**Classroom contest robot: wheeled robot with gripper arm**

**Who and why**
- Schools enter contests in which a pupil drives a robot to a standing drink can, grips it and puts it on a platform.
- We are a small school-robotics workshop selling through dealers, who need spare pieces that a teacher can fit with common hand tools.

**The task**
- Rated payload 100 g; an empty can weighs about 15 g.
- Cans 53 to 66 mm in diameter and at least 115 mm tall, standing on the floor.
- Put the can on a platform 75 mm high, tilting it no more than 25° on the way.
- Drive at 0.5 m/s or faster and turn on the spot.
- Stay on its wheels with the rated load at any arm position, even in an abrupt stop.

**Limits**
- Start box: 350 mm long, 200 mm wide, 280 mm high. The height also holds while lifting.
- Mass under 900 g without the gamepad.
- Indoors, up to 40 °C.

**Must work with**
- Arduino Uno R3, which the lessons use: 68.6 x 53.3 mm, headers at 2.54 mm.
- The schools' wired PlayStation 2 type gamepads: nine contacts in three groups, 4 mm apart within a group, group centres 13 mm apart.
- 7.4 V rechargeable supply with its own protection, charged without removal. One hour of use per charge.

**Business**
- 100 robots a year.
- Parts and labour under 150 euros, gamepad included.
- No budget for moulds or dies. One person assembles at a bench.

The designer's answer:

**What the can asks of the robot**

The pads must reach the wall of a 115 mm can, lift it over 75 mm and keep it nearly upright. The rated load is 0.1 × 9.81 = 0.98 N, small in itself. The hard case is that load held far ahead of a robot under 900 g, which then brakes.

**One powered swing, a nearly level gripper**

| Arm | Result at the brief's limits |
|---|---|
| Gripper fixed to one swinging arm | Just clears 75 mm at 25° with the can 196 mm ahead of the shoulder. For 87 mm at 20° it needs about 275 mm, so the load always rides 250 to 275 mm out and every stop must be gentle; the four-bar carries it closer in |
| Second servo at the wrist | A micro servo needs 0.98 N × 0.113 m = 0.11 N m for the load alone, all its steady torque. A 60 g standard servo moves the centre of mass about 11 mm forward at full reach |
| One servo and a four-bar | Gripper goes from 10° down to 10° up; chosen |

The main arm is 140 mm between axes and the forearm 110 mm, with a 56 mm tail behind the elbow. A 160 mm rear link holds that tail. The arm swings from 126.5° to 65° above forward and the grip centre rises from 96 to 188 mm, then sinks to 180 mm at full reach. At the top, the tilted can's lowest edge clears about 87 mm.

Forearm, upper link and wrist form a triangle. Its two front screws are drawn tight, so it swings as one on the elbow.

In the first 4.5° (0.079 rad) the grip centre rises 23 mm. The load therefore asks 0.98 × 0.023/0.079 = 0.29 N m on average. With the arm and gripper I estimate 0.50 N m. At the very bottom the grip centre rises 0.34 m per radian, so the load asks 0.33 N m and the total is about 0.54 N m. A 20 kg cm servo gives about 0.58 N m steady and 1.75 N m at stall. That is too close for an estimate, so the arm and gripper must be weighed and the sum redone before release. A 10 kg cm servo, at a third of its 1 N m stall, falls short.

**Keeping the rear wheels down**

At full reach the load hangs 268 mm ahead of the front axle. The 195 g battery is the best counterweight, so its centre sits 100 mm behind that axle. The centre of mass then lies an estimated 9 mm behind the front axle. With the pack midway between the axles it would move 0.195 × 45/0.88 = 10 mm forward and use up that margin. About 80 g of ballast could replace the move, but the mass limit leaves only about 70 g.

Braking lifts the rear wheels at an estimated 7 m/s² at pick-up and 1.3 m/s² at full reach. The controller therefore ramps the wheels at 2 m/s², and at 1 m/s² with the arm far forward. A power cut escapes the ramps, and on its wheels alone the robot could then tip forward. Two skids under the frame therefore reach 70 mm ahead of the front axle, one on each side of the can. With the centre of mass about 70 mm up, the robot goes over them only at 9.81 × 79/70 = 11.1 m/s², above the 0.9 × 9.81 = 8.8 m/s² at which clean tyres can brake on a hard floor.

The skids hang 1 mm clear of the floor, so that they take no grip from the driven wheels. In a power cut the rear wheels thus rise 1 × 110/70 = 1.6 mm before the skids touch; how far the robot rocks on from there is to be tested. The brief wants it to stay on its wheels, so a power cut misses that. To keep all four down at 8.8 m/s², the centre of mass must lie 0.9 × 70 = 63 mm behind the front axle, 54 mm more than now.

**Turning without steering**

A steered axle costs another servo and cannot turn on the spot. Four fixed wheels, each with a 1:48 gearmotor, can. At 200 rpm a 65 mm wheel runs at 0.68 m/s.

The wheelbase is 110 mm and the track 162 mm, since a short, wide stance scrubs less. At a friction of 0.7 a spot turn needs 0.7 × 8.6 × 55/81 = 4.1 N, or 0.033 N m per wheel. That is above the 0.02 N m steady rating and below the 0.08 N m stall, so turns must be short.

**Closing on a can from both sides**

One moving jaw would push the can sideways. Two fingers, meshed 1:1 through module 1 teeth (27 on the full circle), close together from one micro servo. Its steady 0.11 N m gives each finger 0.055 N m, or 1.1 N at 51 mm. At a friction of 0.6 the pair holds 1.3 N against 0.98 N. Fully open, the pads leave about 90 mm at their narrowest, enough for a 66 mm can.

**Pivots that turn with tight nuts**

A screw tightened on a plastic link would lock it. At the links' four running eyes the nut clamps a brass bush instead. Its barrel is 4.3 mm long for a 4 mm link and 4.95 mm across in a 5 mm reamed eye.

**Pieces without tooling**

Moulds for sixteen plastic shapes cannot be paid back at 100 a year. The cost aim also favours one arm servo with passive links, and hobby units for the rest. PLA should stand 40 °C indoors, but not a parked car in the sun.

| Pieces | Material and process | What it asks of the shape |
|---|---|---|
| Frame, deck, shoulder base | PLA, filament printed | Broad flat base; pegs place each on the next |
| Arm, forearm, links, upright | PLA, printed flat | Plates 3 to 5 mm thick, beads along the bending |
| Skids | PLA, printed on their sides | Bars 8 mm thick with a round foot, beads along the bending |
| Wrist bracket, clamp bar, gripper housing | PLA, printed solid | Seats for screws and pegs |
| Fingers, jaws | PLA, printed solid | Fine layers for the teeth |
| Pads, battery cushion | Foam and natural rubber, cut from sheet | Plain strips |
| Bushes | Brass C360, turned | One flange, one bore |
| Motor shield, socket board | FR4, two copper layers | Uno headers; gamepad contacts |

The pointed upright on the shoulder base, to the right of the servo, carries nothing.

**Power and wires**

An L298 bridge loses about 3 V, leaving 4.4 V and 4.4/6 × 0.68 = 0.5 m/s, with no margin. The shield uses MOSFET bridges and a 6 V converter for the servos. With everything stalled on a full pack, the motors take 4 × 8.4/6 = 5.6 A and the servos about 2.8 A, within the 10 A fuse and switch.

Motor pairs follow the deck's edges. The gripper's lead is tied to the forearm and its extension to the rear link, with a slack loop for full reach.

**Assembly and service**

1. Bolt the gearmotors to the frame, snap the switch in and bolt the skids on from below.
2. Build the deck with shoulder base, servo and main arm, then screw it to the frame from below.
3. Slide the upper link on from the left and the forearm with its wrist from the right; add the rear link.
4. Build the gripper aside and clamp it to the wrist with two screws.
5. Fit boards, leads and wheels. Slide the battery in from behind and strap it.

Printed pieces come off with screwdrivers, hex keys, a small spanner and cutters for the cable ties. A spare deck is supplied with its inserts and battery cushion fitted.

**Check against the brief**

| Target | Verdict |
|---|---|
| Start box | Met: about 295 x 177 mm folded; 240 mm at the highest point of the swing |
| Under 900 g | Estimated 780 g, perhaps 50 g more with every fastener; to be weighed |
| 100 g payload | Shoulder about 0.54 of 0.58 N m at the bottom, not yet shown; grip 1.3 N against 0.98 N; to be tested |
| Cans 53 to 66 mm, 115 mm tall | Opening met; the pads hold high on the wall, from about 88 mm up, so grip is to be tested |
| 75 mm platform, 25° tilt | Met: about 87 mm and 20° |
| 0.5 m/s, turn on the spot | 0.68 m/s rated; both to be tested under load |
| On its wheels, even in an abrupt stop | Missed in a power cut: ramped stops keep the rear wheels down, but a power cut with the arm out rocks it onto the skids, which hold to 11.1 m/s² against 8.8 m/s²; to be tested. The front axle must move forward, or the buyer must say whether skids will do; not yet asked |
| Uno R3, gamepad | Met: headers at 2.54 mm; nine contacts 4 mm apart, in groups 13 mm apart |
| 7.4 V, protected, charged in place | Met: two-cell pack with protection circuit, charged where it lies through its T socket and balance plug |
| One hour per charge | 5 Ah allows 5 A on average; to be tested |
| 40 °C indoors | PLA softens at about 55 °C; to be tested beside the warm motors and servos |
| Common hand tools | Met for printed pieces; pads are glued, and spare motors need their leads soldered on beforehand |
| 150 euros | Not costed; printing, one arm servo and hobby units serve it, but parts, print hours and one person's bench time must be priced before release |

Other points remain open. The robot takes standing cans only. The can reaches the platform tilted about 15° and settles as the jaws open. Software alone holds the arm's end positions, so hard stops, not in the model yet, must be added; at the lowest the wrist is 1 mm from the main arm. That gap can pinch a pupil's finger: over the last 4.5° down the wrist closes 17 mm on the arm, so a stalled servo and the weight squeeze with (1.75 + 0.50) × 0.079/0.017 = 10.5 N. Nearer the elbow they squeeze several times harder; finger safety is therefore missed. The squeeze along the links is still to be measured, and before release any gap where it hurts needs a guard, whose shape has to be worked out round the moving links and whose weight would bring tipping nearer. The model has no such guard. The main switch is the only stop.

design.py (build123d, millimetres) builds the pieces and their assembly, and ends with product, the parts list, where each made piece names the folder of its shop programs. Its other words: bodies: what moves as one, the first standing still; joins: how the copies of a body hold; joints: a tree, each at 0 in the pose drawn; holds_by: the pair that keeps a setting, or hand, or load; loops: pins that close a linkage; couples: gears, screws, belts and cables; rolls: how it runs on the floor; cables: drawn only; order: each copy with the way it comes from, and how far; show: about six seconds of the product at work; along: threaded on before the wire is fixed; beside: lies by the product; in_place: wound, tied or threaded where it sits; yearly: how many are made in a year; spec: the ratings, loads, sizes and flows of such a product; drives: what moves each axis; tools: tool points with their payload. Part 1 of 3:

FILE: design.py
"""A four-wheel contest robot with a one-servo four-bar arm and a geared gripper."""
import math

from build123d import *

# x is forward and y the robot's left; the origin lies on the floor between the wheels.


def polar(length, angle, start=(0, 0)):
    return (start[0] + length * math.cos(math.radians(angle)), start[1] + length * math.sin(math.radians(angle)))


def bearing(a, b):
    return math.degrees(math.atan2(b[1] - a[1], b[0] - a[0]))


def knee(a, from_a, b, from_b):
    """The pin that lies from_a from a and from_b from b, left of the line a-b."""
    span = math.dist(a, b)
    return polar(from_a, bearing(a, b) + math.degrees(math.acos((from_a**2 + span**2 - from_b**2) / (2 * from_a * span))), a)


def turned(point, angle, start=(0, 0)):
    return polar(math.hypot(*point), bearing((0, 0), point) + angle, start)


def both_sides(points):
    return [(x, side * y) for x, y in points for side in (1, -1)]


def symmetric(half):
    return [*half, *[(x, -y) for x, y in reversed(half)]]


# Fasteners and fits
M3, M3_CLEAR, LEAD_IN = 3, 3.4, 0.3
NUT_FLATS, NUT_H, LOCK_NUT_H = 5.5, 2.4, 4
COLLAR_D, COLLAR_T = 7.5, 0.7  # the fixed washer of a collar screw or a flange nut
SUNK_D, SUNK_H = 5.6, 1.65  # ISO 7046 M3 head
INSERT_D, INSERT_L = 4, 4  # M3 heat-set insert
TAPPING_D, TAPPING_CLEAR, TAPPING_PILOT = 2.2, 2.4, 1.7
PIVOT_HOLE, PIVOT_PLAY, END_FLOAT = 5, 0.05, 0.3  # a reamed eye on its bush, between printed faces
BUSH_D, BUSH_BORE, BUSH_FLANGE_D, BUSH_FLANGE_T = PIVOT_HOLE - PIVOT_PLAY, 3.2, 12, 1  # the flange is the link's thrust face
KEY_D, KEY_H, KEY_R, KEY_PLAY = 2.4, 1.2, 4.4, 0.3  # pegs that place and clock the printed pieces
KEY_SLOT_L = 3.5  # of two pegs, one sits in a round seat and the other in a slot that points at it

# Wheels and TT gearmotors
WHEEL_D, WHEEL_W, RIM_D, WHEELBASE, TRACK = 65, 15, 53, 110, 162
AXLE_Z, WHEEL_IN = WHEEL_D / 2, (TRACK - WHEEL_W) / 2
TREAD_BLOCKS, TREAD_DEPTH, HUB_HOLES, HUB_BOSS_L, HUB_SEAT = 36, 0.8, 8, 2.5, 9
HUB_FACE, HUB_CAP_D, HUB_CAP_L = 14, 4.5, 3
GEARBOX_FRONT, GEARBOX_BACK, GEARBOX_W, GEARBOX_T, MOTOR_END = 11.3, -26.3, 22.5, 18.8, -53.5
SHAFT_D, SHAFT_FLAT, SHAFT_OUT = 5.4, 3.7, 9
MOTOR_HOLE_X, MOTOR_HOLE_PITCH, MOTOR_PEG_X, MOTOR_LUG_X = -20.5, 17.5, -11, 14.3  # the TT gearmotor's fixing
MOTOR_TAB_X, MOTOR_TAB_PITCH = -49.5, 4.4

# Lower frame
FRAME_Z, FLANGE_T, FRAME_END, FLANGE_IN, FLANGE_OUT = 17, 3, 70, 40, 58
WALL_Y, WALL_T, WALL_TOP, WALL_FRONT = 51, 3, 44, 62
CROSSBAR_W, CROSSBAR_H, NUT_POCKET = 5, 8, 1.5
POSTS, POST_D = [(43, 36), (-21, 33)], 8
FRAME_PEGS = [(POSTS[0][0], 44), (POSTS[1][0], -44)]  # on the webs, for the deck
SWITCH_Y, SWITCH_Z, SWITCH_CUT, SWITCH_PANEL_T, SWITCH_RIB = 39, 35, (19.2, 13), 2, 5  # KCD1 cut-out

# Skids: just off the floor, they catch the robot when a hard stop lifts its rear wheels
SKID_X, SKID_Y, SKID_W, SKID_BACK, SKID_GAP = 125, 44, 8, 46, 1
SKID_R, SKID_SCREW_X = (FRAME_Z - SKID_GAP) / 2, (50, 64)
SKID_SCREWS = both_sides([(x, SKID_Y) for x in SKID_SCREW_X])

# Battery: its weight over the rear axle balances the arm
PACK_L, PACK_W, PACK_H, PACK_FRONT, PACK_PLAY = 70, 53, 27, -10, 0.3  # two 26650 cells side by side
TRAY_T, TRAY_BACK, RAIL_T, STOP_TOP = 2, -78, 2.5, 40
PACK_Z, TRAY_HALF = FRAME_Z + TRAY_T + PACK_H / 2, PACK_W / 2 + PACK_PLAY + RAIL_T
STRAP_W, STRAP_T, STRAP_LAP, CUSHION, CUSHION_X = 12, 1.2, 30, (44, 34), -46
PACK_LEAD_Z, PACK_LEADS_Y, BALANCE_LEADS_Y = 9, -13, -4  # from the pack's axis
T_PLUG_AT, T_PLUG_SECTION, T_SOCKET_L, T_PLUG_L, T_POLE_PITCH = (-105, 8, 41), (13, 8), 12, 8, 6  # Deans T plug
BALANCE_PLUG_AT, BALANCE_PLUG_SIZE, BALANCE_PITCH = (-99, BALANCE_LEADS_Y, 31), (7.5, 10, 4.5), 2.5  # JST XH, three poles

# Deck
DECK_Z, DECK_T = 47, 4
DECK_TOP = DECK_Z + DECK_T
DECK_OUTLINE = [(68, 55), (-10, 55), (-40, 43), (-80, 43), (-87, 38), (-87, 22), (-92, 17)]
DECK_WINDOWS = [((47, 26), (18, 9)), ((-56, 24), (20, 12)), ((-58, 35.5), (16, 3))]
SPARE_SLOTS = [((20, 27), (4, 5)), ((-11, 2), (4, 14))]
TIE_HOLE, TIE_HOLE_D = (7, 43), 15
SPARE_HOLES = [((-9, 40), 7), ((27, 38), 4)]

# Shoulder base and standard servo
BASE_BACK, BASE_FRONT, BASE_HALF, BASE_T = -35, 75, 23, 3
BASE_TOP = DECK_TOP + BASE_T
BASE_SCREWS, BASE_HOLE, BASE_HOLE_D = both_sides([(19.5, 15)]), (-14, 2), 14
BASE_PEGS, HORN_RELIEF = [(-28, -10), (60, -10)], (20, 1.5)
SHOULDER, FOOT = (52, 67), (-9, 70)
SERVO_Y, SERVO_L, SERVO_W, SERVO_AXIS, SERVO_UP, SERVO_DOWN = 9.5, 40.4, 20, 10.1, 10, 26.7
SERVO_EARS, SERVO_EAR_T, SERVO_HOLE_PITCH, SERVO_PLAY = 54.5, 2.5, (49.5, 10), 0.3
SERVO_MID, SERVO_OUTLET, SERVO_PADS = SERVO_AXIS - SERVO_L / 2, 5.5, 8
SERVO_COLLAR_TOP, SERVO_SPLINE_D, SERVO_SPLINE_TOP = 11.6, 5.9, 15.4  # 25-tooth spline
SERVO_HOLES = [(SHOULDER[0] + SERVO_MID + i * SERVO_HOLE_PITCH[0] / 2, SHOULDER[1] + k * SERVO_HOLE_PITCH[1] / 2) for i in (-1, 1) for k in (-1, 1)]
HORN_D, HORN_T, HORN_TOP, HORN_SCREW_R = 29, 3, 16.6, 11.5
SERVO_POST_W, SERVO_POST_T, SERVO_POST_R = 11.5, 8, 6
ANCHOR_BACK, ANCHOR_R, ANCHOR_SPARE_HOLES = -29, 5, (-20, -25)
SPARE_BEARING_HALF, SPARE_BEARING_TOP, SPARE_BEARING_T = 18, 81, 3

# Links; each *_Y is the left face of its layer
LINK_T, ARM_T, CHEEK_T, UPRIGHT_T = 4, 5, 3, 3
ARM_Y, BUSH_L = 28.5, LINK_T + END_FLOAT
FOREARM_Y = ARM_Y - ARM_T - BUSH_FLANGE_T
REAR_LINK_Y = FOREARM_Y - LINK_T - BUSH_FLANGE_T
CHEEK_Y = FOREARM_Y + BUSH_FLANGE_T + CHEEK_T
UPRIGHT_Y = CHEEK_Y + UPRIGHT_T
UPPER_LINK_Y = UPRIGHT_Y + LINK_T
ARM_L, ARM_ANGLE, ARM_SKEW, ARM_HUB_R, ARM_HEAD_R = 140, 122, 7.5, 15, 10.5
ARM_LIMITS = (65, 126.5)  # the controller's: the gripper rises 92 mm in this swing, and at its lowest the wrist is 1 mm off the main arm
ARM_REAR_EDGE = [(2, 20.5), (63, 18.5), (79, 12.5), (121, 11.5)]
ARM_FRONT_EDGE = [(126, -12.5), (80, -12), (72, -17), (6, -22), (6, -13)]
ARM_WINDOWS = [(26, 29, 7.5, 7.5), (31.5, 71, 10, 9.5), (73.5, 77, 7, 7), (85, 119, 6, 3.3)]  # from, to, half widths
FOREARM_L, TAIL_L, TAIL_R, FOREARM_NOSE = 110, 56, 10, 6
FOREARM_SHOULDER, FOREARM_WAIST, FOREARM_TIP_HALF = (-13, 11.5), (-33, 6), 9.5
FOREARM_SLOT, FOREARM_SLOT_W, FOREARM_HOLE_X, FOREARM_HOLE_D = (8, 96), 11, -15.5, 9
REAR_LINK_L, REAR_LINK_W, REAR_LINK_END, REAR_SLOT_L, REAR_SLOT_W, REAR_LINK_EDGE = 160, 16, 6, 134, 5, 0.8
UPPER_LINK_L, UPPER_BAR, UPPER_EYE_R = 108, (-3, 8), 7
UPRIGHT_L, UPRIGHT_W, UPRIGHT_HEEL = 35, 13, 6
ELBOW = polar(ARM_L, ARM_ANGLE, SHOULDER)
TAIL = knee(FOOT, REAR_LINK_L, ELBOW, TAIL_L)
FOREARM_ANGLE = bearing(TAIL, ELBOW)
WRIST = polar(FOREARM_L, FOREARM_ANGLE, ELBOW)

# Wrist and gripper, in the hand's frame: origin on the wrist axis, x to the jaws
HAND_TILT, CHEEK_SCREW, CHEEK_SPARE_HOLE = 5, (21.5, 24), (1, 10.5)
CHEEK_BACK, CHEEK_FRONT, CHEEK_TOP, FLOOR_Z, FLOOR_T = -6, 31, 31, -6, 3
FLOOR_BACK, FLOOR_RIGHT, WRIST_BOSS_D = 10, -11, 11
UPRIGHT_FOOT = turned(CHEEK_SCREW, -HAND_TILT, WRIST)
UPRIGHT_HEAD = knee(ELBOW, UPPER_LINK_L, UPRIGHT_FOOT, UPRIGHT_L)
UPRIGHT_ANGLE = bearing(UPRIGHT_FOOT, UPRIGHT_HEAD)
GRIP_Y, BAR_X, BAR_SIZE, BAR_SCREW_PITCH, BAR_SLOT_L = 7.5, 38, (7, 41, 6.5), 21, 9
FLOOR_PEG_PITCH, BAR_PEG_PITCH = 31, 6
PLATE_Z, PLATE_T, PLATE_BACK, PLATE_FRONT, PLATE_HALF, NECK_HALF = FLOOR_Z + FLOOR_T, 3, 44.5, 74, 26.5, 16
PLATE_TOP = PLATE_Z + PLATE_T
PLATE_HOLE, LIP_L, LIP_T, LIP_H = (50, 20), 26, 3, 6
BOX_W, BOX_H, BOX_RIGHT, BOX_LEFT, BOX_WALL, BOX_HOLE_D, BOX_HOLE_Z = 19, 19, -18.5, 28, 2, 10, -12.5
GEAR_X, MODULE, TEETH, BACKLASH, GEAR_CENTRES = 62, 1, 27, 0.15, 27.2
DRIVEN_Y, IDLER_Y = GRIP_Y - GEAR_CENTRES / 2, GRIP_Y + GEAR_CENTRES / 2
FINGER_Z, FINGER_T, FINGER_L, FINGER_ANGLE, FINGER_EYE_R, FINGER_NECK = 8.5, 3.5, 32, 41, 6, 4.5
FINGER_TOP = FINGER_Z + FINGER_T
CAP_T, CAP_L, IDLER_HUB_D, IDLER_SINK_D, IDLER_HEAD_Z = 2.5, 19, 10, 6, FINGER_TOP + 0.45
IDLER_HOLE, IDLER_BUSH_MOUTH, IDLER_FLANGE_D, IDLER_FLANGE_T = 4.5, 4, 7, 0.5
IDLER_BUSH_D = IDLER_HOLE - PIVOT_PLAY
IDLER_BUSH_L = IDLER_HEAD_Z - SUNK_H + (IDLER_BUSH_MOUTH - M3) / 2 - PLATE_TOP - IDLER_FLANGE_T  # up to the cone of the screw's head
MICRO_L, MICRO_W, MICRO_AXIS, MICRO_UP, MICRO_DOWN = 22.8, 12.2, 6.1, 6.8, 15.9
MICRO_EARS, MICRO_EAR_T, MICRO_HOLE_PITCH, MICRO_BOSS_D, MICRO_BOSS_H = 32.3, 2.5, 27.8, 4.8, 2.5
MICRO_MID, MICRO_Z = MICRO_AXIS - MICRO_L / 2, PLATE_Z - MICRO_EAR_T
MICRO_COLLAR_TOP, MICRO_SPLINE_D, MICRO_SPLINE_TOP = 10.8, 4.8, 13.8  # 21-tooth spline
MICRO_HOLES = [DRIVEN_Y - MICRO_MID + k * MICRO_HOLE_PITCH / 2 for k in (-1, 1)]
MICRO_HORN_L, MICRO_HORN_W, MICRO_HORN_T, MICRO_HORN_TOP, MICRO_SCREW_R = 19, 7.2, 3, 15, 6
JAW_ANGLE, JAW_TAB_T, JAW_H, JAW_BACK, JAW_KNEE, JAW_TIP, JAW_OUTSIDE = -6.5, 4, 12, 15, 34, 42, 3
JAW_Z, JAW_R, JAW_CENTRE = FINGER_Z - JAW_TAB_T, 22, (27, -22.5)
PAD_H, FOAM_T, FACING_T, PAD_FROM, FOAM_TO, FACING_TO = 14, 1.5, 1, 47, 124, 138
JAW_PIN = polar(FINGER_L, FINGER_ANGLE, (GEAR_X, GEAR_CENTRES / 2))

# Boards, in the Arduino Uno R3's frame: origin at the corner by its power socket
PITCH, PIN, CONTACT, PIN_HOLE, BOARD_T, SOCKET_H = 2.54, 0.64, 0.6, 1, 1.6, 8.5
UNO_CORNER, STACK_GAP, SHIELD_BACK = (-37, -28), 13, 4
UNO_BOSS_D, UNO_BOSS_H, UNO_BOSS_DEPTH = 8, 5, 5.5  # blind, so that no metal faces the battery
UNO_OUTLINE = [(66.04, 0), (66.04, 2.54), (68.58, 5.08), (68.58, 37.85), (66.04, 40.39), (66.04, 51.82), (64.52, 53.34)]
UNO_SCREWS, UNO_PEG, UNO_HOLE = [(13.97, 2.54), (66.04, 7.62), (66.04, 35.56)], (15.24, 50.8), 3.2
UNO_HEADERS = {"power": ((36.83, 2.54), 8), "analog": ((57.15, 2.54), 6), "low": ((54.61, 50.8), 8), "high": ((30.226, 50.8), 10)}
UNO_Z = DECK_TOP + UNO_BOSS_H
SHIELD_Z = UNO_Z + BOARD_T + STACK_GAP
TERMINAL_PITCH, TERMINAL_HOLE, TERMINAL_H, TERMINAL_FRONT, TERMINAL_BACK = 5, 1.3, 10, 4, 3.6
SHIELD_TERMINALS = {"battery": ((10.8, 48), 2, 180), "motors": ((9.5, 22), 4, -90)}  # middle, poles, turn
SHIELD_HEADERS = {"lift": ((25, 45.5), 3), "pad": ((43, 45.5), 6), "grip": ((57, 7.6), 3)}
HEADER_BAR, HEADER_OUT, PLUG_H = 2.54, 6, 14
PAD_SOCKET, PAD_SOCKET_TURN, PAD_SOCKET_SIZE = (12, -47), 20, (42, 9, 19.5)  # PlayStation 2 socket, for the gamepad's plug or a wireless pad's receiver
PAD_PINS = [13 * group + 4 * k for group in (-1, 0, 1) for k in (-1, 0, 1)]
ADAPTER_HALF, ADAPTER_EDGES, ADAPTER_SPACER = 23, (-5.5, 15.5), 3
ADAPTER_HEADER = (4, 8.5)
ADAPTER_SCREWS, ADAPTER_RESTS, REST_D = [(-17.5, 11), (17.5, 11)], [(-20.5, 2), (20.5, 2)], 3.5
ADAPTER_Z = DECK_TOP + ADAPTER_SPACER

# Wires and ties
WIRE_D, LEAD_D, TIE_W, TIE_T, TIE_TAIL, FOREARM_TIE_X, REAR_TIE_X, SPLICE_L = 1.2, 2.2, 2.5, 1, 118, 41, 53, 36
SLEEVE_L = 16

# Gamepad, in its own frame: origin on the floor between its two pods, y toward the shoulder keys
GAMEPAD_AT, GAMEPAD_TURN = (-61, -151), -53
POD_X, POD_R, POD_Z, GAMEPAD_FACE, BRIDGE_Y, BRIDGE_Z = 44, 22, 12, 40, (-14, 19), (14, 37)
STICK_AT, STICK_POD_R, STICK_TOP, KEY_RING_R, KEY_RISE, BUTTON_D = (21.5, -22), 15.5, 54, 12, 3, 10
SHOULDER_BLOCK, SHOULDER_FRONT, SHOULDER_KEYS_Z = (24, 24, 36), 28, (28, 13)
HANDLE_ROOT, HANDLE_TIP, HANDLE_RADII = (48, -12, 21), (62, -50, 13), (16, 13)
CORD_D, FERRITE_D, FERRITE_L, FERRITE_AT, FERRITE_WAY = 4, 16, 28, (-10, -19, 61), (-8, 26, -8)
CORD_TURNS = [((35, 30), -40, 51, 31), ((3, 15), -43, 49, 24), ((-4, 9), -44, 49, 27), ((-9, 3), -45, 46, 29)]  # x at the back and front, y of the back, top, y of the front
GAMEPAD_PLUG_AT, GAMEPAD_PLUG_TURN, GAMEPAD_PLUG_LEAN = (-12, 54, 2.1), -24, 38
GAMEPAD_PLUG_SIZE, GAMEPAD_NOSE = (41, 11, 30), (39.6, 6.6, 8)  # PlayStation 2 plug

UP = (Align.CENTER, Align.CENTER, Align.MIN)
DOWN = (Align.CENTER, Align.CENTER, Align.MAX)


def on_uno(point):
    return turned(point, 90, UNO_CORNER)


def on_adapter(point):
    return turned(point, PAD_SOCKET_TURN, PAD_SOCKET)


def pin_row(middle, count, pitch=PITCH, turn=0):
    return [polar((k - (count - 1) / 2) * pitch, turn, middle) for k in range(count)]


UNO_INSERTS, ADAPTER_INSERTS = [*map(on_uno, UNO_SCREWS)], [*map(on_adapter, ADAPTER_SCREWS)]
MOTOR_SCREWS = [(end * (WHEELBASE / 2 + MOTOR_HOLE_X), AXLE_Z + k * MOTOR_HOLE_PITCH / 2) for end in (1, -1) for k in (1, -1)]
FLOOR_PEGS, BAR_PEGS = [pin_row((BAR_X, GRIP_Y), 2, pitch, 90) for pitch in (FLOOR_PEG_PITCH, BAR_PEG_PITCH)]


# ---------------------------------------------------------------- printed pieces


def locating_peg():
    with BuildPart() as peg:
        Cylinder(KEY_D / 2, KEY_H, align=UP)
        chamfer(peg.faces().sort_by(Axis.Z)[-1].edges(), LEAD_IN)
    return peg.part


def peg_seat():
    with BuildPart() as seat:
        Cylinder((KEY_D + KEY_PLAY) / 2, KEY_H + KEY_PLAY, align=UP)
    return seat.part


def peg_slot():
    with BuildPart() as seat:
        with BuildSketch():
            SlotOverall(KEY_SLOT_L, KEY_D + KEY_PLAY)
        extrude(amount=KEY_H + KEY_PLAY)
    return seat.part


PEG, PEG_SEAT, PEG_SLOT = locating_peg(), peg_seat(), peg_slot()


def seat_pair(first, second, z=0):
    """Seats for two pegs: the round one places the piece, and the slot clocks it."""
    return [Pos(*first, z) * PEG_SEAT, Pos(*second, z) * Rot(0, 0, bearing(first, second)) * PEG_SLOT]


def make_frame():
    with BuildPart() as frame:
        with BuildSketch(Plane.XY.offset(FRAME_Z)):
            with Locations(*both_sides([(0, (FLANGE_IN + FLANGE_OUT) / 2)])):
                Rectangle(2 * FRAME_END, FLANGE_OUT - FLANGE_IN)
        extrude(amount=FLANGE_T)
        with BuildSketch(Plane.XY.offset(FRAME_Z)):  # floor of the battery's tray
            Polygon(*symmetric([(PACK_FRONT, FLANGE_IN), (-FRAME_END, FLANGE_IN), (-FRAME_END, TRAY_HALF), (TRAY_BACK, TRAY_HALF)]), align=None)
        extrude(amount=TRAY_T)
        with BuildSketch(Plane.XY.offset(FRAME_Z)):  # crossbars, and the rails that the battery slides between
            with Locations((CROSSBAR_W / 2 - FRAME_END, 0), (PACK_FRONT + CROSSBAR_W / 2, 0)):
                Rectangle(CROSSBAR_W, 2 * WALL_Y)
            with Locations(((TRAY_BACK + PACK_FRONT) / 2, 0)):
                Rectangle(PACK_FRONT - TRAY_BACK, 2 * TRAY_HALF)
            inside = TRAY_HALF - RAIL_T
            Polygon(*symmetric([(PACK_FRONT, inside), (TRAY_BACK + 3, inside), (TRAY_BACK, inside + 0.8)]), align=None, mode=Mode.SUBTRACT)
        extrude(amount=CROSSBAR_H)
        with Locations((PACK_FRONT + WALL_T / 2, 0, FRAME_Z)):  # the strap draws the battery against this stop
            Box(WALL_T, PACK_W, STOP_TOP - FRAME_Z, align=UP)
        with Locations(*[((WALL_FRONT - FRAME_END) / 2, side * (WALL_Y - WALL_T / 2), FRAME_Z) for side in (1, -1)]):
            Box(WALL_FRONT + FRAME_END, WALL_T, WALL_TOP - FRAME_Z, align=UP)
        with BuildSketch(Plane.XY.offset(FRAME_Z)):
            with Locations(*both_sides(POSTS)):
                Circle(POST_D / 2)
            for x, y in POSTS:  # webs tie the posts to the walls
                with Locations(*both_sides([(x, (y + WALL_Y) / 2)])):
                    Rectangle(WALL_T, WALL_Y - y)
        extrude(amount=DECK_Z - FRAME_Z)
        with BuildSketch(Plane.XY.offset(FRAME_Z)):  # switch panel, with a rib behind its free edge
            with Locations((-FRAME_END, TRAY_HALF)):
                Rectangle(SWITCH_PANEL_T, WALL_Y - TRAY_HALF, align=Align.MIN)
                Rectangle(SWITCH_PANEL_T + SWITCH_RIB, RAIL_T, align=Align.MIN)
        extrude(amount=DECK_Z - FRAME_Z)
        with Locations(*[(x, y, DECK_Z) for x, y in FRAME_PEGS]):
            add(PEG)
        with Locations((-FRAME_END, SWITCH_Y, SWITCH_Z)):
            Box(2 * SWITCH_PANEL_T, SWITCH_CUT[1], SWITCH_CUT[0] + 0.2, mode=Mode.SUBTRACT)
        with Locations(*[(x, y, DECK_Z) for x, y in both_sides(POSTS)]):
            CounterSinkHole(M3_CLEAR / 2, M3_CLEAR / 2 + LEAD_IN, counter_sink_angle=90)
        with BuildSketch(Plane.XY.offset(FRAME_Z)):  # the skids' screws
            with Locations(*SKID_SCREWS):
                Circle(M3_CLEAR / 2)
        extrude(amount=FLANGE_T, mode=Mode.SUBTRACT)
        for side in (1, -1):  # TT gearmotor: two screws and a locating peg
            with BuildSketch(Plane.XZ.offset(side * (WALL_Y - WALL_T / 2))):
                with Locations(*MOTOR_SCREWS):
                    Circle(M3_CLEAR / 2)
                with Locations(*[(end * (WHEELBASE / 2 + MOTOR_PEG_X), AXLE_Z) for end in (1, -1)]):
                    Circle(2.25)
            extrude(amount=WALL_T / 2, both=True, mode=Mode.SUBTRACT)
            with BuildSketch(Plane.XZ.offset(side * (WALL_Y - WALL_T))):
                with Locations(*MOTOR_SCREWS):
                    RegularPolygon(NUT_FLATS / 2 + 0.15, 6, major_radius=False)
            extrude(amount=side * NUT_POCKET, mode=Mode.SUBTRACT)
    return frame.part


def make_skid():
    """As printed, on its side: the origin on the axis of its round foot, y up."""
    back, heel, crown = SKID_BACK - SKID_X, (-SKID_R, 0), (0, SKID_R)
    with BuildPart() as skid:
        with BuildSketch():
            with BuildLine():
                Polyline(crown, (back, SKID_R), (back, 0), heel)
                ThreePointArc(heel, polar(SKID_R, -45), crown)
            make_face()
        extrude(amount=SKID_W)
        with BuildSketch(Plane.XZ):
            with Locations(*[(x - SKID_X, SKID_W / 2) for x in SKID_SCREW_X]):
                Circle(M3_CLEAR / 2)
        extrude(amount=-SKID_R, mode=Mode.SUBTRACT)
    return skid.part


def make_deck():
    with BuildPart() as deck:
        with BuildSketch() as plan:
            Polygon(*symmetric(DECK_OUTLINE), align=None)
            fillet(plan.vertices().filter_by(lambda v: v.X < 0), 4)
            for middle, size in DECK_WINDOWS:
                with Locations(*both_sides([middle])):
                    Rectangle(*size, mode=Mode.SUBTRACT)
            with Locations(*both_sides([TIE_HOLE])):
                Circle(TIE_HOLE_D / 2, mode=Mode.SUBTRACT)
            for middle, d in SPARE_HOLES:
                with Locations(middle):
                    Circle(d / 2, mode=Mode.SUBTRACT)
            for middle, size in SPARE_SLOTS:
                with Locations(middle):
                    Rectangle(*size, mode=Mode.SUBTRACT)
            with Locations(*both_sides(POSTS), *BASE_SCREWS):
                Circle(M3_CLEAR / 2, mode=Mode.SUBTRACT)
            with Locations(*ADAPTER_INSERTS):
                Circle(INSERT_D / 2, mode=Mode.SUBTRACT)
        extrude(amount=DECK_T)
        add(seat_pair(*FRAME_PEGS), mode=Mode.SUBTRACT)
        with Locations(*[(x, y, DECK_T) for x, y in BASE_PEGS]):
            add(PEG)
        with Locations(*[(*on_adapter(point), DECK_T) for point in ADAPTER_RESTS]):  # rests that take the push of the gamepad's plug
            Cylinder(REST_D / 2, ADAPTER_SPACER, align=UP)
        with Locations((*on_uno(UNO_PEG), DECK_T)):  # peg for the Uno's fourth hole, where a screw head has no room
            Cylinder(3, UNO_BOSS_H, align=UP)
            Cylinder(1.4, UNO_BOSS_H + BOARD_T, align=UP)
        with Locations(*[(x, y, DECK_T + UNO_BOSS_H) for x, y in UNO_INSERTS]):
            Cylinder(UNO_BOSS_D / 2, UNO_BOSS_H, align=DOWN)
            Hole(INSERT_D / 2, UNO_BOSS_DEPTH)
        chamfer(deck.faces().sort_by(Axis.Z)[-1].edges(), LEAD_IN)
    return deck.part


def make_shoulder_base():
    servo_x, servo_top = SHOULDER[0] + SERVO_MID, SHOULDER[1] + SERVO_W / 2
    with BuildPart() as base:
        with Locations(((BASE_BACK + BASE_FRONT) / 2, 0, DECK_TOP)):
            Box(BASE_FRONT - BASE_BACK, 2 * BASE_HALF, BASE_T, align=UP)
        with Locations((SHOULDER[0], BASE_HALF, DECK_TOP)):  # the round horn turns 1.6 clear of the plate
            Box(HORN_RELIEF[0], 2 * HORN_RELIEF[1], BASE_T, align=UP, mode=Mode.SUBTRACT)
        add(seat_pair(*BASE_PEGS, DECK_TOP), mode=Mode.SUBTRACT)
        with BuildSketch(Plane.XZ.offset(-SERVO_Y)) as posts:
            with Locations((servo_x, (DECK_TOP + servo_top) / 2)):
                Rectangle(SERVO_L + 2 * (SERVO_PLAY + SERVO_POST_W), servo_top - DECK_TOP)
            fillet(posts.vertices().group_by(Axis.Y)[-1], SERVO_POST_R)
            with Locations((servo_x, SHOULDER[1])):
                Rectangle(SERVO_L + 2 * SERVO_PLAY, SERVO_W + 2 * SERVO_PLAY, mode=Mode.SUBTRACT)
            with Locations(*SERVO_HOLES):
                Circle(M3_CLEAR / 2, mode=Mode.SUBTRACT)
        extrude(amount=SERVO_POST_T)
        with Locations((servo_x - 6, -5, BASE_TOP)):  # bed under the servo's tail
            Box(SERVO_L + 12, 5, SHOULDER[1] - SERVO_W / 2 - SERVO_PLAY - BASE_TOP, align=UP)
        with BuildSketch(Plane.XZ.offset(-FOREARM_Y)) as anchor:
            with Locations(((ANCHOR_BACK + FOOT[0] + ANCHOR_R) / 2, (DECK_TOP + FOOT[1] + ANCHOR_R) / 2)):
                Rectangle(FOOT[0] + ANCHOR_R - ANCHOR_BACK, FOOT[1] + ANCHOR_R - DECK_TOP)
            fillet(anchor.vertices().group_by(Axis.Y)[-1].sort_by(Axis.X)[-1], ANCHOR_R)
            with Locations(FOOT, *[(x, FOOT[1]) for x in ANCHOR_SPARE_HOLES]):
                Circle(BUSH_BORE / 2, mode=Mode.SUBTRACT)
        extrude(amount=LINK_T)
        with BuildSketch(Plane.XZ.offset(BASE_HALF)):  # pointed upright with a hole on the shoulder's axis; nothing runs in it
            with BuildLine():
                back, front = [(SHOULDER[0] + k * SPARE_BEARING_HALF, BASE_TOP) for k in (-1, 1)]
                tip = (SHOULDER[0], SPARE_BEARING_TOP)
                Line(back, front)
                RadiusArc(front, tip, -30)
                RadiusArc(tip, back, -30)
            make_face()
            with Locations(SHOULDER):
                Circle(BUSH_BORE / 2, mode=Mode.SUBTRACT)
        extrude(amount=-SPARE_BEARING_T)
        with Locations((*BASE_HOLE, BASE_TOP)):
            Hole(BASE_HOLE_D / 2)
        with Locations(*[(x, y, BASE_TOP) for x, y in BASE_SCREWS]):
            CounterSinkHole(M3_CLEAR / 2, SUNK_D / 2 + 0.35, depth=BASE_T, counter_sink_angle=90)
    return base.part


def make_main_arm():
    elbow = polar(ARM_L, -ARM_SKEW)
    horn_seat = ARM_Y - SERVO_Y - HORN_TOP
    with BuildPart() as arm:
        with BuildSketch():
            with BuildLine():
                heel, crown, chin = polar(ARM_HUB_R, 135), polar(ARM_HEAD_R, 25, elbow), polar(ARM_HEAD_R, 180, elbow)
                Polyline(heel, *ARM_REAR_EDGE)
                RadiusArc(ARM_REAR_EDGE[-1], crown, 36)
                Polyline(crown, chin, *ARM_FRONT_EDGE, heel)
            make_face()
            Circle(ARM_HUB_R)
            with Locations(elbow):
                Circle(ARM_HEAD_R)
            for start, end, half_0, half_1 in ARM_WINDOWS:
                Polygon(*symmetric([(end, half_1), (start, half_0)]), align=None, mode=Mode.SUBTRACT)
        extrude(amount=ARM_T)
        with BuildSketch(Plane.XY.offset(horn_seat)):  # recess for the round horn, open toward the foot
            Circle(HORN_D / 2 + 0.2)
            with Locations((6 - ARM_HUB_R, 0)):
                Rectangle(2 * ARM_HUB_R, 4 * ARM_HUB_R)
        extrude(amount=ARM_T, mode=Mode.SUBTRACT)
        with Locations((0, 0, horn_seat)):
            CounterSinkHole(3.1, 3.1 + LEAD_IN, counter_sink_angle=90)  # clears the head of the horn's centre screw
        with Locations(*[(0, k * HORN_SCREW_R, horn_seat) for k in (1, -1)]):
            Hole(BUSH_BORE / 2)
        with Locations((*elbow, ARM_T)):
            CounterSinkHole(BUSH_BORE / 2, BUSH_BORE / 2 + LEAD_IN, counter_sink_angle=90)
    return arm.part


def make_forearm():
    nose = (FOREARM_L + FOREARM_NOSE, FOREARM_TIP_HALF)
    with BuildPart() as forearm:
        with BuildSketch() as outline:
            with BuildLine():
                neck = polar(TAIL_R, 68, (-TAIL_L, 0))
                Polyline((nose[0], 0), nose, FOREARM_SHOULDER)
                ThreePointArc(FOREARM_SHOULDER, FOREARM_WAIST, neck)
                RadiusArc(neck, (-TAIL_L - TAIL_R, 0), -TAIL_R)
                mirror(about=Plane.XZ)
            make_face()
            fillet(outline.vertices().filter_by(lambda v: v.X > FOREARM_L and abs(v.Y) > 1), FOREARM_NOSE)
            with Locations((sum(FOREARM_SLOT) / 2, 0)):
                SlotOverall(FOREARM_SLOT[1] - FOREARM_SLOT[0], FOREARM_SLOT_W, mode=Mode.SUBTRACT)
            with Locations((FOREARM_HOLE_X, 0)):
                Circle(FOREARM_HOLE_D / 2, mode=Mode.SUBTRACT)
        extrude(amount=LINK_T)
        with Locations((0, 0, LINK_T)):
            CounterSinkHole(PIVOT_HOLE / 2, PIVOT_HOLE / 2 + LEAD_IN, counter_sink_angle=90)
        with Locations((-TAIL_L, 0, LINK_T), (FOREARM_L, 0, LINK_T)):
            CounterSinkHole(BUSH_BORE / 2, BUSH_BORE / 2 + LEAD_IN, counter_sink_angle=90)
    return forearm.part


def make_rear_link():
    with BuildPart() as link:
        with BuildSketch():
            with Locations((REAR_LINK_L / 2, 0)):
                RectangleRounded(REAR_LINK_L + 2 * REAR_LINK_END, REAR_LINK_W, REAR_LINK_END + 1)
                RectangleRounded(REAR_SLOT_L, REAR_SLOT_W, 1.5, mode=Mode.SUBTRACT)
        extrude(amount=LINK_T)
        fillet(link.faces().sort_by(Axis.Z)[-1].edges(), REAR_LINK_EDGE)
        with Locations((0, 0, LINK_T), (REAR_LINK_L, 0, LINK_T)):
            CounterSinkHole(PIVOT_HOLE / 2, PIVOT_HOLE / 2 + LEAD_IN, counter_sink_angle=90)
    return link.part


def make_upper_link():
    with BuildPart() as link:
        with BuildSketch():
            with Locations((UPPER_LINK_L / 2, sum(UPPER_BAR) / 2)):
                RectangleRounded(UPPER_LINK_L + 2 * UPPER_EYE_R - 1, UPPER_BAR[1] - UPPER_BAR[0], 4)
            with Locations((0, 0), (UPPER_LINK_L, 0)):
                Circle(UPPER_EYE_R)
        extrude(amount=LINK_T)
        with Locations((0, 0, LINK_T)):
            CounterSinkHole(PIVOT_HOLE / 2, PIVOT_HOLE / 2 + LEAD_IN, counter_sink_angle=90)
        with Locations((UPPER_LINK_L, 0, LINK_T)):
            CounterSinkHole(BUSH_BORE / 2, BUSH_BORE / 2 + LEAD_IN, counter_sink_angle=90)
    return link.part


def make_wrist_upright():
    half = UPRIGHT_W / 2
    with BuildPart() as upright:
        with BuildSketch():
            Polygon((UPRIGHT_L, half), (3, half), (-UPRIGHT_HEEL, 3), (-UPRIGHT_HEEL, -3), (3, 2 - half), (4, -half), (UPRIGHT_L, -half), align=None)
            with Locations((UPRIGHT_L, 0)):
                Circle(half)
        extrude(amount=UPRIGHT_T)
        with Locations((0, 0, UPRIGHT_T), (UPRIGHT_L, 0, UPRIGHT_T)):
            CounterSinkHole(BUSH_BORE / 2, BUSH_BORE / 2 + LEAD_IN, counter_sink_angle=90)
        with Locations((-KEY_R, 0, UPRIGHT_T)):
            add(PEG)
    return upright.part


def make_wrist_bracket():
    front, inner = BAR_X + BAR_SIZE[0] / 2, CHEEK_Y - CHEEK_T
    with BuildPart() as bracket:
        with BuildSketch(Plane.XZ.offset(-CHEEK_Y)) as cheek:
            with BuildLine():
                crown, brow, nape = (17, CHEEK_TOP), (CHEEK_FRONT, 19), (CHEEK_BACK, 8)
                Polyline(nape, (CHEEK_BACK, FLOOR_Z), (CHEEK_FRONT, FLOOR_Z), brow)
                RadiusArc(brow, crown, -13)
                RadiusArc(crown, nape, -23)
            make_face()
            fillet(cheek.vertices().group_by(Axis.Y)[0].sort_by(Axis.X)[0], -CHEEK_BACK)
            with Locations((0, 0), CHEEK_SCREW):
                Circle(BUSH_BORE / 2, mode=Mode.SUBTRACT)
            with Locations(CHEEK_SPARE_HOLE):
                Circle(1.25, mode=Mode.SUBTRACT)
        extrude(amount=CHEEK_T)
        with BuildSketch(Plane.XZ.offset(-inner)):  # the wrist's screw draws the forearm tight on this boss
            Circle(WRIST_BOSS_D / 2)
            Circle(BUSH_BORE / 2, mode=Mode.SUBTRACT)
        extrude(amount=inner - FOREARM_Y)
        with BuildSketch(Plane.XZ.offset(-CHEEK_Y)):  # seat of the upright's peg
            with Locations(polar(-KEY_R, UPRIGHT_ANGLE + HAND_TILT, CHEEK_SCREW)):
                Circle((KEY_D + KEY_PLAY) / 2)
        extrude(amount=KEY_H + KEY_PLAY, mode=Mode.SUBTRACT)
        with BuildSketch(Plane.XY.offset(FLOOR_Z)):
            Polygon((FLOOR_BACK, CHEEK_Y), (FLOOR_BACK, inner), (CHEEK_FRONT + 1, FLOOR_RIGHT), (front, FLOOR_RIGHT), (front, CHEEK_Y), align=None)
            with Locations(*pin_row((BAR_X, GRIP_Y), 2, BAR_SCREW_PITCH, 90)):
                Circle(M3_CLEAR / 2, mode=Mode.SUBTRACT)
        extrude(amount=FLOOR_T)
        with Locations(*[(x, y, PLATE_Z) for x, y in FLOOR_PEGS]):
            add(PEG)
    return bracket.part


def make_clamp_bar():
    screws = pin_row((0, 0), 2, BAR_SCREW_PITCH, 90)
    with BuildPart() as bar:
        with BuildSketch():
            Rectangle(*BAR_SIZE[:2])
            with Locations(*screws):
                SlotOverall(BAR_SLOT_L, M3_CLEAR, rotation=90, mode=Mode.SUBTRACT)
        extrude(amount=BAR_SIZE[2])
        with Locations(*[(x, y, BAR_SIZE[2]) for x, y in screws]):
            CounterSinkHole(M3_CLEAR / 2, SUNK_D / 2 - 0.4, counter_sink_angle=90)
        add(seat_pair(*pin_row((0, 0), 2, BAR_PEG_PITCH, 90)), mode=Mode.SUBTRACT)
    return bar.part


def make_gripper_housing():
    bar_back, bar_front, bar_half = BAR_X - BAR_SIZE[0] / 2, BAR_X + BAR_SIZE[0] / 2, BAR_SIZE[1] / 2
    servo_y = DRIVEN_Y - MICRO_MID
    room_right, room_left = servo_y - MICRO_EARS / 2 - SERVO_PLAY, BOX_LEFT - BOX_WALL
    with BuildPart() as housing:
        with BuildSketch(Plane.XY.offset(PLATE_Z)) as plate:
            with Locations((0, GRIP_Y)):
                Polygon(*symmetric([(PLATE_FRONT, PLATE_HALF), (PLATE_BACK, PLATE_HALF), (PLATE_BACK, NECK_HALF), (bar_front, NECK_HALF), (bar_front, bar_half), (bar_back, bar_half)]), align=None)
                with Locations(*both_sides([PLATE_HOLE])):
                    Circle(1.4, mode=Mode.SUBTRACT)
            fillet(plate.vertices().filter_by(lambda v: abs(v.Y - GRIP_Y) > PLATE_HALF - 1), 2)
            with Locations(*pin_row((BAR_X, GRIP_Y), 2, BAR_SCREW_PITCH, 90)):
                Circle(M3_CLEAR / 2, mode=Mode.SUBTRACT)
        extrude(amount=PLATE_T)
        add(seat_pair(*reversed(FLOOR_PEGS), PLATE_Z), mode=Mode.SUBTRACT)
        with Locations(*[(x, y, PLATE_TOP) for x, y in BAR_PEGS]):
            add(PEG)
        with Locations(*[(GEAR_X, y, PLATE_TOP + MICRO_BOSS_H) for y in MICRO_HOLES]):  # bosses give the servo's screws two diameters of thread
            Cylinder(MICRO_BOSS_D / 2, MICRO_BOSS_H, align=DOWN)
            Hole(TAPPING_PILOT / 2)
        with Locations((GEAR_X, servo_y, PLATE_Z)):  # window for the micro servo, whose ears bear on the plate from below
            Box(MICRO_W + 2 * SERVO_PLAY, MICRO_L + 2 * SERVO_PLAY, PLATE_T + MICRO_BOSS_H, align=UP, mode=Mode.SUBTRACT)
        with BuildSketch(Plane.XY.offset(PLATE_Z)):  # servo box, open below
            with Locations((GEAR_X, (BOX_LEFT + BOX_RIGHT) / 2)):
                Rectangle(BOX_W, BOX_LEFT - BOX_RIGHT)
            with Locations((GEAR_X, (room_left + room_right) / 2)):  # room for the servo and the idler's nut
                Rectangle(BOX_W - 2 * BOX_WALL, room_left - room_right, mode=Mode.SUBTRACT)
        extrude(amount=-BOX_H)
        with BuildSketch(Plane.XZ.offset(-BOX_LEFT)):
            with Locations((GEAR_X, BOX_HOLE_Z)):
                Circle(BOX_HOLE_D / 2)
        extrude(amount=BOX_LEFT - BOX_RIGHT, mode=Mode.SUBTRACT)
        with BuildSketch(Plane.XY.offset(PLATE_TOP)):  # curved lip that the can leans on
            with Locations((PLATE_FRONT - LIP_T / 2, GRIP_Y)):
                Rectangle(LIP_T, LIP_L)
            with Locations((PLATE_FRONT + 79, GRIP_Y)):
                Circle(80, mode=Mode.SUBTRACT)
        extrude(amount=LIP_H)
        with Locations((GEAR_X, IDLER_Y, PLATE_TOP)):
            CounterSinkHole(BUSH_BORE / 2, BUSH_BORE / 2 + LEAD_IN, depth=PLATE_T, counter_sink_angle=90)
    return housing.part


def tooth(angle):
    """One involute tooth of 20 degrees pressure angle, pointing at angle."""
    pitch_r = MODULE * TEETH / 2
    base_r, root_r, tip_r = pitch_r * math.cos(math.radians(20)), pitch_r - 1.25 * MODULE, pitch_r + MODULE
    involute = lambda r: math.sqrt(r * r / base_r**2 - 1) - math.acos(base_r / r)
    half = lambda r: math.degrees((math.pi * MODULE / 2 - BACKLASH / 2) / (2 * pitch_r) + involute(pitch_r) - involute(max(r, base_r + 0.01)))
    near, far = [[polar(r, angle + side * half(r)) for r in (root_r - 0.5, base_r, pitch_r, tip_r)] for side in (-1, 1)]
    with BuildSketch() as sketch:
        with BuildLine():
            Polyline(far[1], far[0], near[0], near[1])
            ThreePointArc(*near[1:])
            Line(near[3], far[3])
            ThreePointArc(*far[1:])
        make_face()
    return sketch.sketch


def finger_outline(phase):
    """A left finger along x, with teeth round its root; phase 0 puts a tooth on the line of centres, 0.5 a gap."""
    root_r, step = MODULE * (TEETH / 2 - 1.25), 360 / TEETH
    teeth = [tooth(270 - FINGER_ANGLE + (k + phase) * step) for k in range(-10, 3)]
    with BuildSketch() as sketch:
        Circle(root_r)
        Polygon(*symmetric([(FINGER_L, FINGER_NECK), (FINGER_L - 5, FINGER_NECK), (11, 8), polar(root_r, 80)]), align=None)
        with Locations((FINGER_L, 0)):
            Circle(FINGER_EYE_R)
            Circle(BUSH_BORE / 2, mode=Mode.SUBTRACT)
        add(teeth)
    return sketch.sketch


def make_idler_finger():
    outline = finger_outline(0)
    with BuildPart() as finger:
        extrude(outline, amount=FINGER_T)
        Cylinder(IDLER_HUB_D / 2, FINGER_Z - PLATE_TOP - IDLER_FLANGE_T, align=DOWN)
        with Locations((0, 0, FINGER_T)):
            CounterSinkHole(IDLER_HOLE / 2, IDLER_SINK_D / 2, counter_sink_angle=90)
        with Locations((FINGER_L - KEY_R, 0)):  # seat of the jaw's peg
            add(PEG_SEAT, mode=Mode.SUBTRACT)
    return finger.part


def make_driven_finger():
    outline = mirror(finger_outline(0.5), Plane.XZ)
    with BuildPart() as finger:
        extrude(outline, amount=FINGER_T, dir=(0, 0, 1))
        with BuildSketch(Plane.XY.offset(FINGER_T)) as cap:
            Polygon(*symmetric([(CAP_L, 5.5), (2, 10.5), (-5, 10.5)]), align=None)
            fillet(cap.vertices(), 3)
        extrude(amount=CAP_T)
        with BuildSketch():  # pocket for the two-armed horn
            SlotOverall(MICRO_HORN_L + 0.4, MICRO_HORN_W + 0.4, rotation=90)
        extrude(amount=MICRO_Z + MICRO_HORN_TOP - FINGER_Z, mode=Mode.SUBTRACT)
        with Locations((0, 0, FINGER_T + CAP_T)):
            Hole(2.25)
            with Locations((0, MICRO_SCREW_R), (0, -MICRO_SCREW_R)):
                Hole(BUSH_BORE / 2)
        with Locations((FINGER_L - KEY_R, 0)):  # seat of the jaw's peg
            add(PEG_SEAT, mode=Mode.SUBTRACT)
    return finger.part


def make_left_jaw():
    with BuildPart() as jaw:
        with BuildSketch():
            Circle(FINGER_EYE_R)
            Polygon((0, JAW_OUTSIDE), (0, -FINGER_NECK), (JAW_BACK, -3), (JAW_BACK, JAW_OUTSIDE), align=None)
            Circle(BUSH_BORE / 2, mode=Mode.SUBTRACT)
        extrude(amount=JAW_TAB_T)
        with Locations((*polar(-KEY_R, FINGER_ANGLE - JAW_ANGLE), JAW_TAB_T)):
            add(PEG)
        with BuildSketch() as cradle:
            Polygon((JAW_BACK, JAW_OUTSIDE), (JAW_BACK, -10), (JAW_TIP, -10), (JAW_TIP, -4), (JAW_KNEE, JAW_OUTSIDE), align=None)
            with Locations(JAW_CENTRE):
                Circle(JAW_R, mode=Mode.SUBTRACT)
            fillet(cradle.edges().filter_by(GeomType.CIRCLE).vertices(), 0.5)
        extrude(amount=JAW_H)
    return jaw.part


def make_right_jaw():
    left = make_left_jaw()
    with BuildPart() as jaw:
        add(left)
        mirror(about=Plane.XZ, mode=Mode.REPLACE)
    return jaw.part


# ---------------------------------------------------------------- cut, turned and etched pieces


def pad_layer(outer_r, thickness, end):
    """A strip as it lies in the jaw's curve, about the curve's axis."""
    with BuildPart() as layer:
        with BuildSketch(Plane.XZ):
            with Locations((outer_r - thickness / 2, 0)):
                Rectangle(thickness, PAD_H)
        revolve(axis=Axis.Z, revolution_arc=end - PAD_FROM)
    return layer.part


def make_foam_pad():
    return pad_layer(JAW_R, FOAM_T, FOAM_TO)


def make_rubber_facing():
    return pad_layer(JAW_R - FOAM_T, FACING_T, FACING_TO)


def make_battery_cushion():
    # Stuck under the deck and squeezed by a third, it keeps the battery down in its tray
    with BuildPart() as cushion:
        Box(*CUSHION, FOAM_T, align=UP)
    return cushion.part


def make_pivot_bush():
    with BuildPart() as bush:
        Cylinder(BUSH_FLANGE_D / 2, BUSH_FLANGE_T, align=UP)
        Cylinder(BUSH_D / 2, BUSH_FLANGE_T + BUSH_L, align=UP)
        chamfer(bush.faces().sort_by(Axis.Z)[-1].edges(), LEAD_IN)
        Hole(BUSH_BORE / 2)
    return bush.part


def make_idler_bush():
    with BuildPart() as bush:
        Cylinder(IDLER_FLANGE_D / 2, IDLER_FLANGE_T, align=UP)
        Cylinder(IDLER_BUSH_D / 2, IDLER_FLANGE_T + IDLER_BUSH_L, align=UP)
        with Locations((0, 0, IDLER_FLANGE_T + IDLER_BUSH_L)):
            CounterSinkHole(BUSH_BORE / 2, IDLER_BUSH_MOUTH / 2, counter_sink_angle=90)
    return bush.part


SHIELD_OUTLINE = [(SHIELD_BACK, 0), *UNO_OUTLINE, (SHIELD_BACK, UNO_OUTLINE[-1][1])]


def make_motor_shield():
    with BuildPart() as board:
        with BuildSketch():
            Polygon(*SHIELD_OUTLINE, align=None)
            for middle, count in (*UNO_HEADERS.values(), *SHIELD_HEADERS.values()):
                with Locations(*pin_row(middle, count)):
                    Circle(PIN_HOLE / 2, mode=Mode.SUBTRACT)
            for middle, poles, turn in SHIELD_TERMINALS.values():
                with Locations(*pin_row(middle, poles, TERMINAL_PITCH, turn)):
                    Circle(TERMINAL_HOLE / 2, mode=Mode.SUBTRACT)
        extrude(amount=BOARD_T)
    return board.part

def make_socket_board():
    with BuildPart() as board:
        with BuildSketch():
            with Locations((0, sum(ADAPTER_EDGES) / 2)):
                Rectangle(2 * ADAPTER_HALF, ADAPTER_EDGES[1] - ADAPTER_EDGES[0])
            with Locations(*[(x, 0) for x in PAD_PINS], *pin_row(ADAPTER_HEADER, 6)):
                Circle(PIN_HOLE / 2, mode=Mode.SUBTRACT)
            with Locations(*ADAPTER_SCREWS):
                Circle(UNO_HOLE / 2, mode=Mode.SUBTRACT)
        extrude(amount=BOARD_T)
    return board.part


# ---------------------------------------------------------------- bought: wheels and drives


def make_hub():
    rim_r = RIM_D / 2
    with BuildPart() as hub:
        with BuildSketch(Plane.XZ):
            Polygon((0, -HUB_BOSS_L), (4.5, -HUB_BOSS_L), (4.5, 8), (rim_r - 1.6, 8), (rim_r - 1.6, 0), (rim_r, 0), (rim_r, 6), (rim_r + 1, 6), (rim_r + 1, 9), (rim_r, 9), (rim_r, WHEEL_W),
                    (rim_r - 2.2, WHEEL_W), (rim_r - 3, 11.5), (7, 12.5), (6.5, HUB_FACE), (0, HUB_FACE), align=None)
        revolve(axis=Axis.Z)
        with BuildSketch(Plane.XY.offset(WHEEL_W)):
            with PolarLocations(0, HUB_HOLES):
                with Locations((17.5, 0)):
                    Circle(4.2)
                with Locations((11.5, 0)):
                    Circle(2)
                Polygon(*symmetric([(16, 3.9), (10.8, 1.85)]), align=None)
        extrude(amount=-WHEEL_W, mode=Mode.SUBTRACT)
        with BuildSketch(Plane.XY.offset(-HUB_BOSS_L)):  # bore for the TT shaft's two flats
            Circle(SHAFT_D / 2)
            Rectangle(SHAFT_FLAT, SHAFT_D, mode=Mode.INTERSECT)
        extrude(amount=HUB_BOSS_L + WALL_Y + GEARBOX_T + SHAFT_OUT - WHEEL_IN, mode=Mode.SUBTRACT)
        with Locations((0, 0, HUB_FACE)):
            CounterBoreHole(TAPPING_CLEAR / 2, HUB_CAP_D / 2, HUB_FACE - HUB_SEAT)
    return hub.part


def make_hub_cap():
    with BuildPart() as cap:
        Cylinder(HUB_CAP_D / 2 + 0.02, HUB_CAP_L, align=DOWN)
        chamfer(cap.faces().sort_by(Axis.Z)[0].edges(), LEAD_IN)
        Hole(1, 0.4)
    return cap.part


def make_tyre():
    outer_r, rim_r = WHEEL_D / 2, RIM_D / 2
    with BuildPart() as tyre:
        with BuildSketch(Plane.XZ) as section:
            with Locations(((outer_r + rim_r) / 2, WHEEL_W / 2)):
                Rectangle(outer_r - rim_r, WHEEL_W)
            fillet(section.vertices().group_by(Axis.X)[-1], 2.5)
            with Locations((rim_r, WHEEL_W / 2)):
                Rectangle(2, 3, mode=Mode.SUBTRACT)
            with Locations((outer_r, WHEEL_W / 2 - 1.6), (outer_r, WHEEL_W / 2 + 1.6)):
                Rectangle(2 * TREAD_DEPTH, 1, mode=Mode.SUBTRACT)
        revolve(axis=Axis.Z)
        with Locations(Location((0, 0, 2.5)), Location((0, 0, WHEEL_W - 2.5), (0, 0, 180 / TREAD_BLOCKS))):
            with PolarLocations(outer_r, TREAD_BLOCKS):
                Box(2 * TREAD_DEPTH + 0.6, 1.5, 6.4, mode=Mode.SUBTRACT)
    return tyre.part


def motor_can_section(grow=0.0):
    with BuildSketch() as section:
        Circle(10.1 + grow)
        Rectangle(21, 15.1 + 2 * grow, mode=Mode.INTERSECT)
    return section.sketch


def make_gearbox():
    mid, can = GEARBOX_T / 2, motor_can_section()
    with BuildPart() as box:
        with Locations(((GEARBOX_FRONT + GEARBOX_BACK) / 2, 0, 0)):
            Box(GEARBOX_FRONT - GEARBOX_BACK, GEARBOX_W, GEARBOX_T, align=UP)
        fillet(box.edges().filter_by(Axis.Z).group_by(Axis.X)[-1], 5)
        with BuildSketch(Plane.YZ.offset(GEARBOX_BACK)):  # cradle round the motor
            with Locations((0, mid)):
                RectangleRounded(GEARBOX_W, GEARBOX_T - 1.2, 5)
                add(can, mode=Mode.SUBTRACT)
        extrude(amount=MOTOR_END - GEARBOX_BACK)
        with Locations((MOTOR_END + 7, 0, mid)):  # windows over the can and its tabs
            Box(14, GEARBOX_W, 8, mode=Mode.SUBTRACT)
        with Locations(*[(MOTOR_END + 11, y, mid) for y in (3.5, -3.5)]):  # cooling slots
            Box(12, 1.5, GEARBOX_T, mode=Mode.SUBTRACT)
        with Locations((GEARBOX_BACK - 3.5, 0, GEARBOX_T - 1.2)):  # catch of the two halves
            Box(3, 4, 1.2, align=UP)
        with Locations((MOTOR_LUG_X - 0.5, 0, mid)):
            Box(6, 5.4, 3)
        with Locations((MOTOR_LUG_X, 0, mid + 1.5)):
            Hole(M3 / 2, 3)
        with Locations((0, 0, GEARBOX_T)):
            Cylinder(4.5, 0.4, align=UP)
        with Locations((MOTOR_PEG_X, 0, 0)):
            Cylinder(2, 2, align=DOWN)
        with Locations(*[(MOTOR_HOLE_X, k * MOTOR_HOLE_PITCH / 2, 0) for k in (1, -1)]):
            Hole(M3 / 2 + 0.05)
        Hole(SHAFT_D / 2 + 0.1)
    return box.part


def make_motor_can():
    mid, can = GEARBOX_T / 2, motor_can_section()
    with BuildPart() as motor:
        with BuildSketch(Plane.YZ.offset(GEARBOX_BACK)):
            with Locations((0, mid)):
                add(can)
        extrude(amount=MOTOR_END + 1.5 - GEARBOX_BACK)
        with Locations(Location((MOTOR_END + 1.5, 0, mid), (0, -90, 0))):
            Cylinder(4.5, 1.5, align=UP)
        with Locations(*[(MOTOR_TAB_X, 10.6, mid + k * MOTOR_TAB_PITCH / 2) for k in (1, -1)]):  # solder tabs
            Box(2.2, 2.4, 0.4)
    return motor.part


def make_motor_shaft():
    with BuildPart() as shaft:
        with BuildSketch():
            Circle(SHAFT_D / 2)
            Rectangle(SHAFT_FLAT, SHAFT_D, mode=Mode.INTERSECT)
        extrude(amount=GEARBOX_T + SHAFT_OUT)
        chamfer(shaft.faces().sort_by(Axis.Z)[-1].edges(), LEAD_IN)
        Cylinder(SHAFT_D / 2, GEARBOX_T, align=UP)
        with Locations((0, 0, GEARBOX_T + SHAFT_OUT)):
            Hole(TAPPING_PILOT / 2, 8)
    return shaft.part


def make_motor_capacitor():
    with BuildPart() as capacitor:
        with Locations((MOTOR_TAB_X + 4.5, 11.1, GEARBOX_T / 2)):
            Box(3.4, 1.8, MOTOR_TAB_PITCH + 1)
        fillet(capacitor.edges(), 0.6)
        with Locations(*[(MOTOR_TAB_X + 1.5, 11.1, GEARBOX_T / 2 + k * (MOTOR_TAB_PITCH / 2 - 0.4)) for k in (1, -1)]):
            Box(5, 0.4, 0.4)
    return capacitor.part


def servo_case(length, width, axis, up, down, ears, hole_pitch, hole_d, collar_d, collar_top, spline_d):
    """A hobby servo's case: the ears' underside on z = 0, the output on z, the lead at +x."""
    mid = axis - length / 2
    with BuildPart() as case:
        with Locations((mid, 0, -down)):
            Box(length, width, up + down, align=UP)
        fillet(case.edges().filter_by(Axis.Z), width / 20)
        for z in (-1.5, 3.5 - down):  # seams of lid and floor
            with BuildSketch(Plane.XY.offset(z)):
                with Locations((mid, 0)):
                    Rectangle(length + 1, width + 1)
                    RectangleRounded(length - 0.5, width - 0.5, width / 20, mode=Mode.SUBTRACT)
            extrude(amount=0.25, mode=Mode.SUBTRACT)
        with BuildSketch():
            with Locations((mid, 0)):
                RectangleRounded(ears, width, width / 12)
                with GridLocations(hole_pitch[0], hole_pitch[1] or 1, 2, 2 if hole_pitch[1] else 1):
                    Circle(hole_d / 2, mode=Mode.SUBTRACT)
        extrude(amount=SERVO_EAR_T)
        with Locations((0, 0, up)):
            Cylinder(collar_d / 2, collar_top - up, align=UP)
            with Locations((-0.6 * collar_d, 0)):
                Cylinder(width / 4.4, collar_top - up, align=UP)
        with Locations((0, 0, collar_top)):
            Hole(spline_d / 2 + 0.1, 6)
        with Locations((axis, 0, SERVO_OUTLET - down)):  # the lead's outlet, and behind it the room where its cores part to the driver's pads
            Box(3, 3 * WIRE_D + 0.8, WIRE_D + 0.8, mode=Mode.SUBTRACT)
            with Locations((-1 - SERVO_PADS / 2, 0)):
                Box(SERVO_PADS, 3 * PITCH, WIRE_D + 0.8, mode=Mode.SUBTRACT)
    return case.part


def make_lift_servo_case():
    return servo_case(SERVO_L, SERVO_W, SERVO_AXIS, SERVO_UP, SERVO_DOWN, SERVO_EARS, SERVO_HOLE_PITCH, 4.4, 13, SERVO_COLLAR_TOP, SERVO_SPLINE_D)


def make_grip_servo_case():
    return servo_case(MICRO_L, MICRO_W, MICRO_AXIS, MICRO_UP, MICRO_DOWN, MICRO_EARS, (MICRO_HOLE_PITCH, 0), TAPPING_CLEAR, 11.6, MICRO_COLLAR_TOP, MICRO_SPLINE_D)


def make_lift_servo_screws():
    with BuildPart() as screws:
        with Locations((SERVO_MID, 0, -SERVO_DOWN)):
            with GridLocations(SERVO_L - 4.4, SERVO_W - 4.4, 2, 2):
                Cylinder(1.7, 0.6, align=DOWN)
                with Locations((0, 0, -0.6)):
                    Box(2.2, 0.5, 0.8, mode=Mode.SUBTRACT)
                    Box(0.5, 2.2, 0.8, mode=Mode.SUBTRACT)
    return screws.part


def spline_section(d, teeth):
    with BuildSketch() as section:
        Polygon(*[polar(d / 2 - 0.3 * (k % 2), 180 * k / teeth) for k in range(2 * teeth)], align=None)
    return section.sketch


def servo_output(d, teeth, collar_top, top, thread):
    spline = spline_section(d, teeth)
    with BuildPart() as output:
        with Locations((0, 0, collar_top + 0.5)):
            Cylinder(d / 2, 6.4, align=DOWN)
        with BuildSketch(Plane.XY.offset(collar_top + 0.5)):
            add(spline)
        extrude(amount=top - collar_top - 0.5)
        with Locations((0, 0, top)):
            Hole(thread / 2, 6.5)
    return output.part


def make_lift_servo_output():
    return servo_output(SERVO_SPLINE_D, 25, SERVO_COLLAR_TOP, SERVO_SPLINE_TOP, M3)


def make_grip_servo_output():
    return servo_output(MICRO_SPLINE_D, 21, MICRO_COLLAR_TOP, MICRO_SPLINE_TOP, 2)
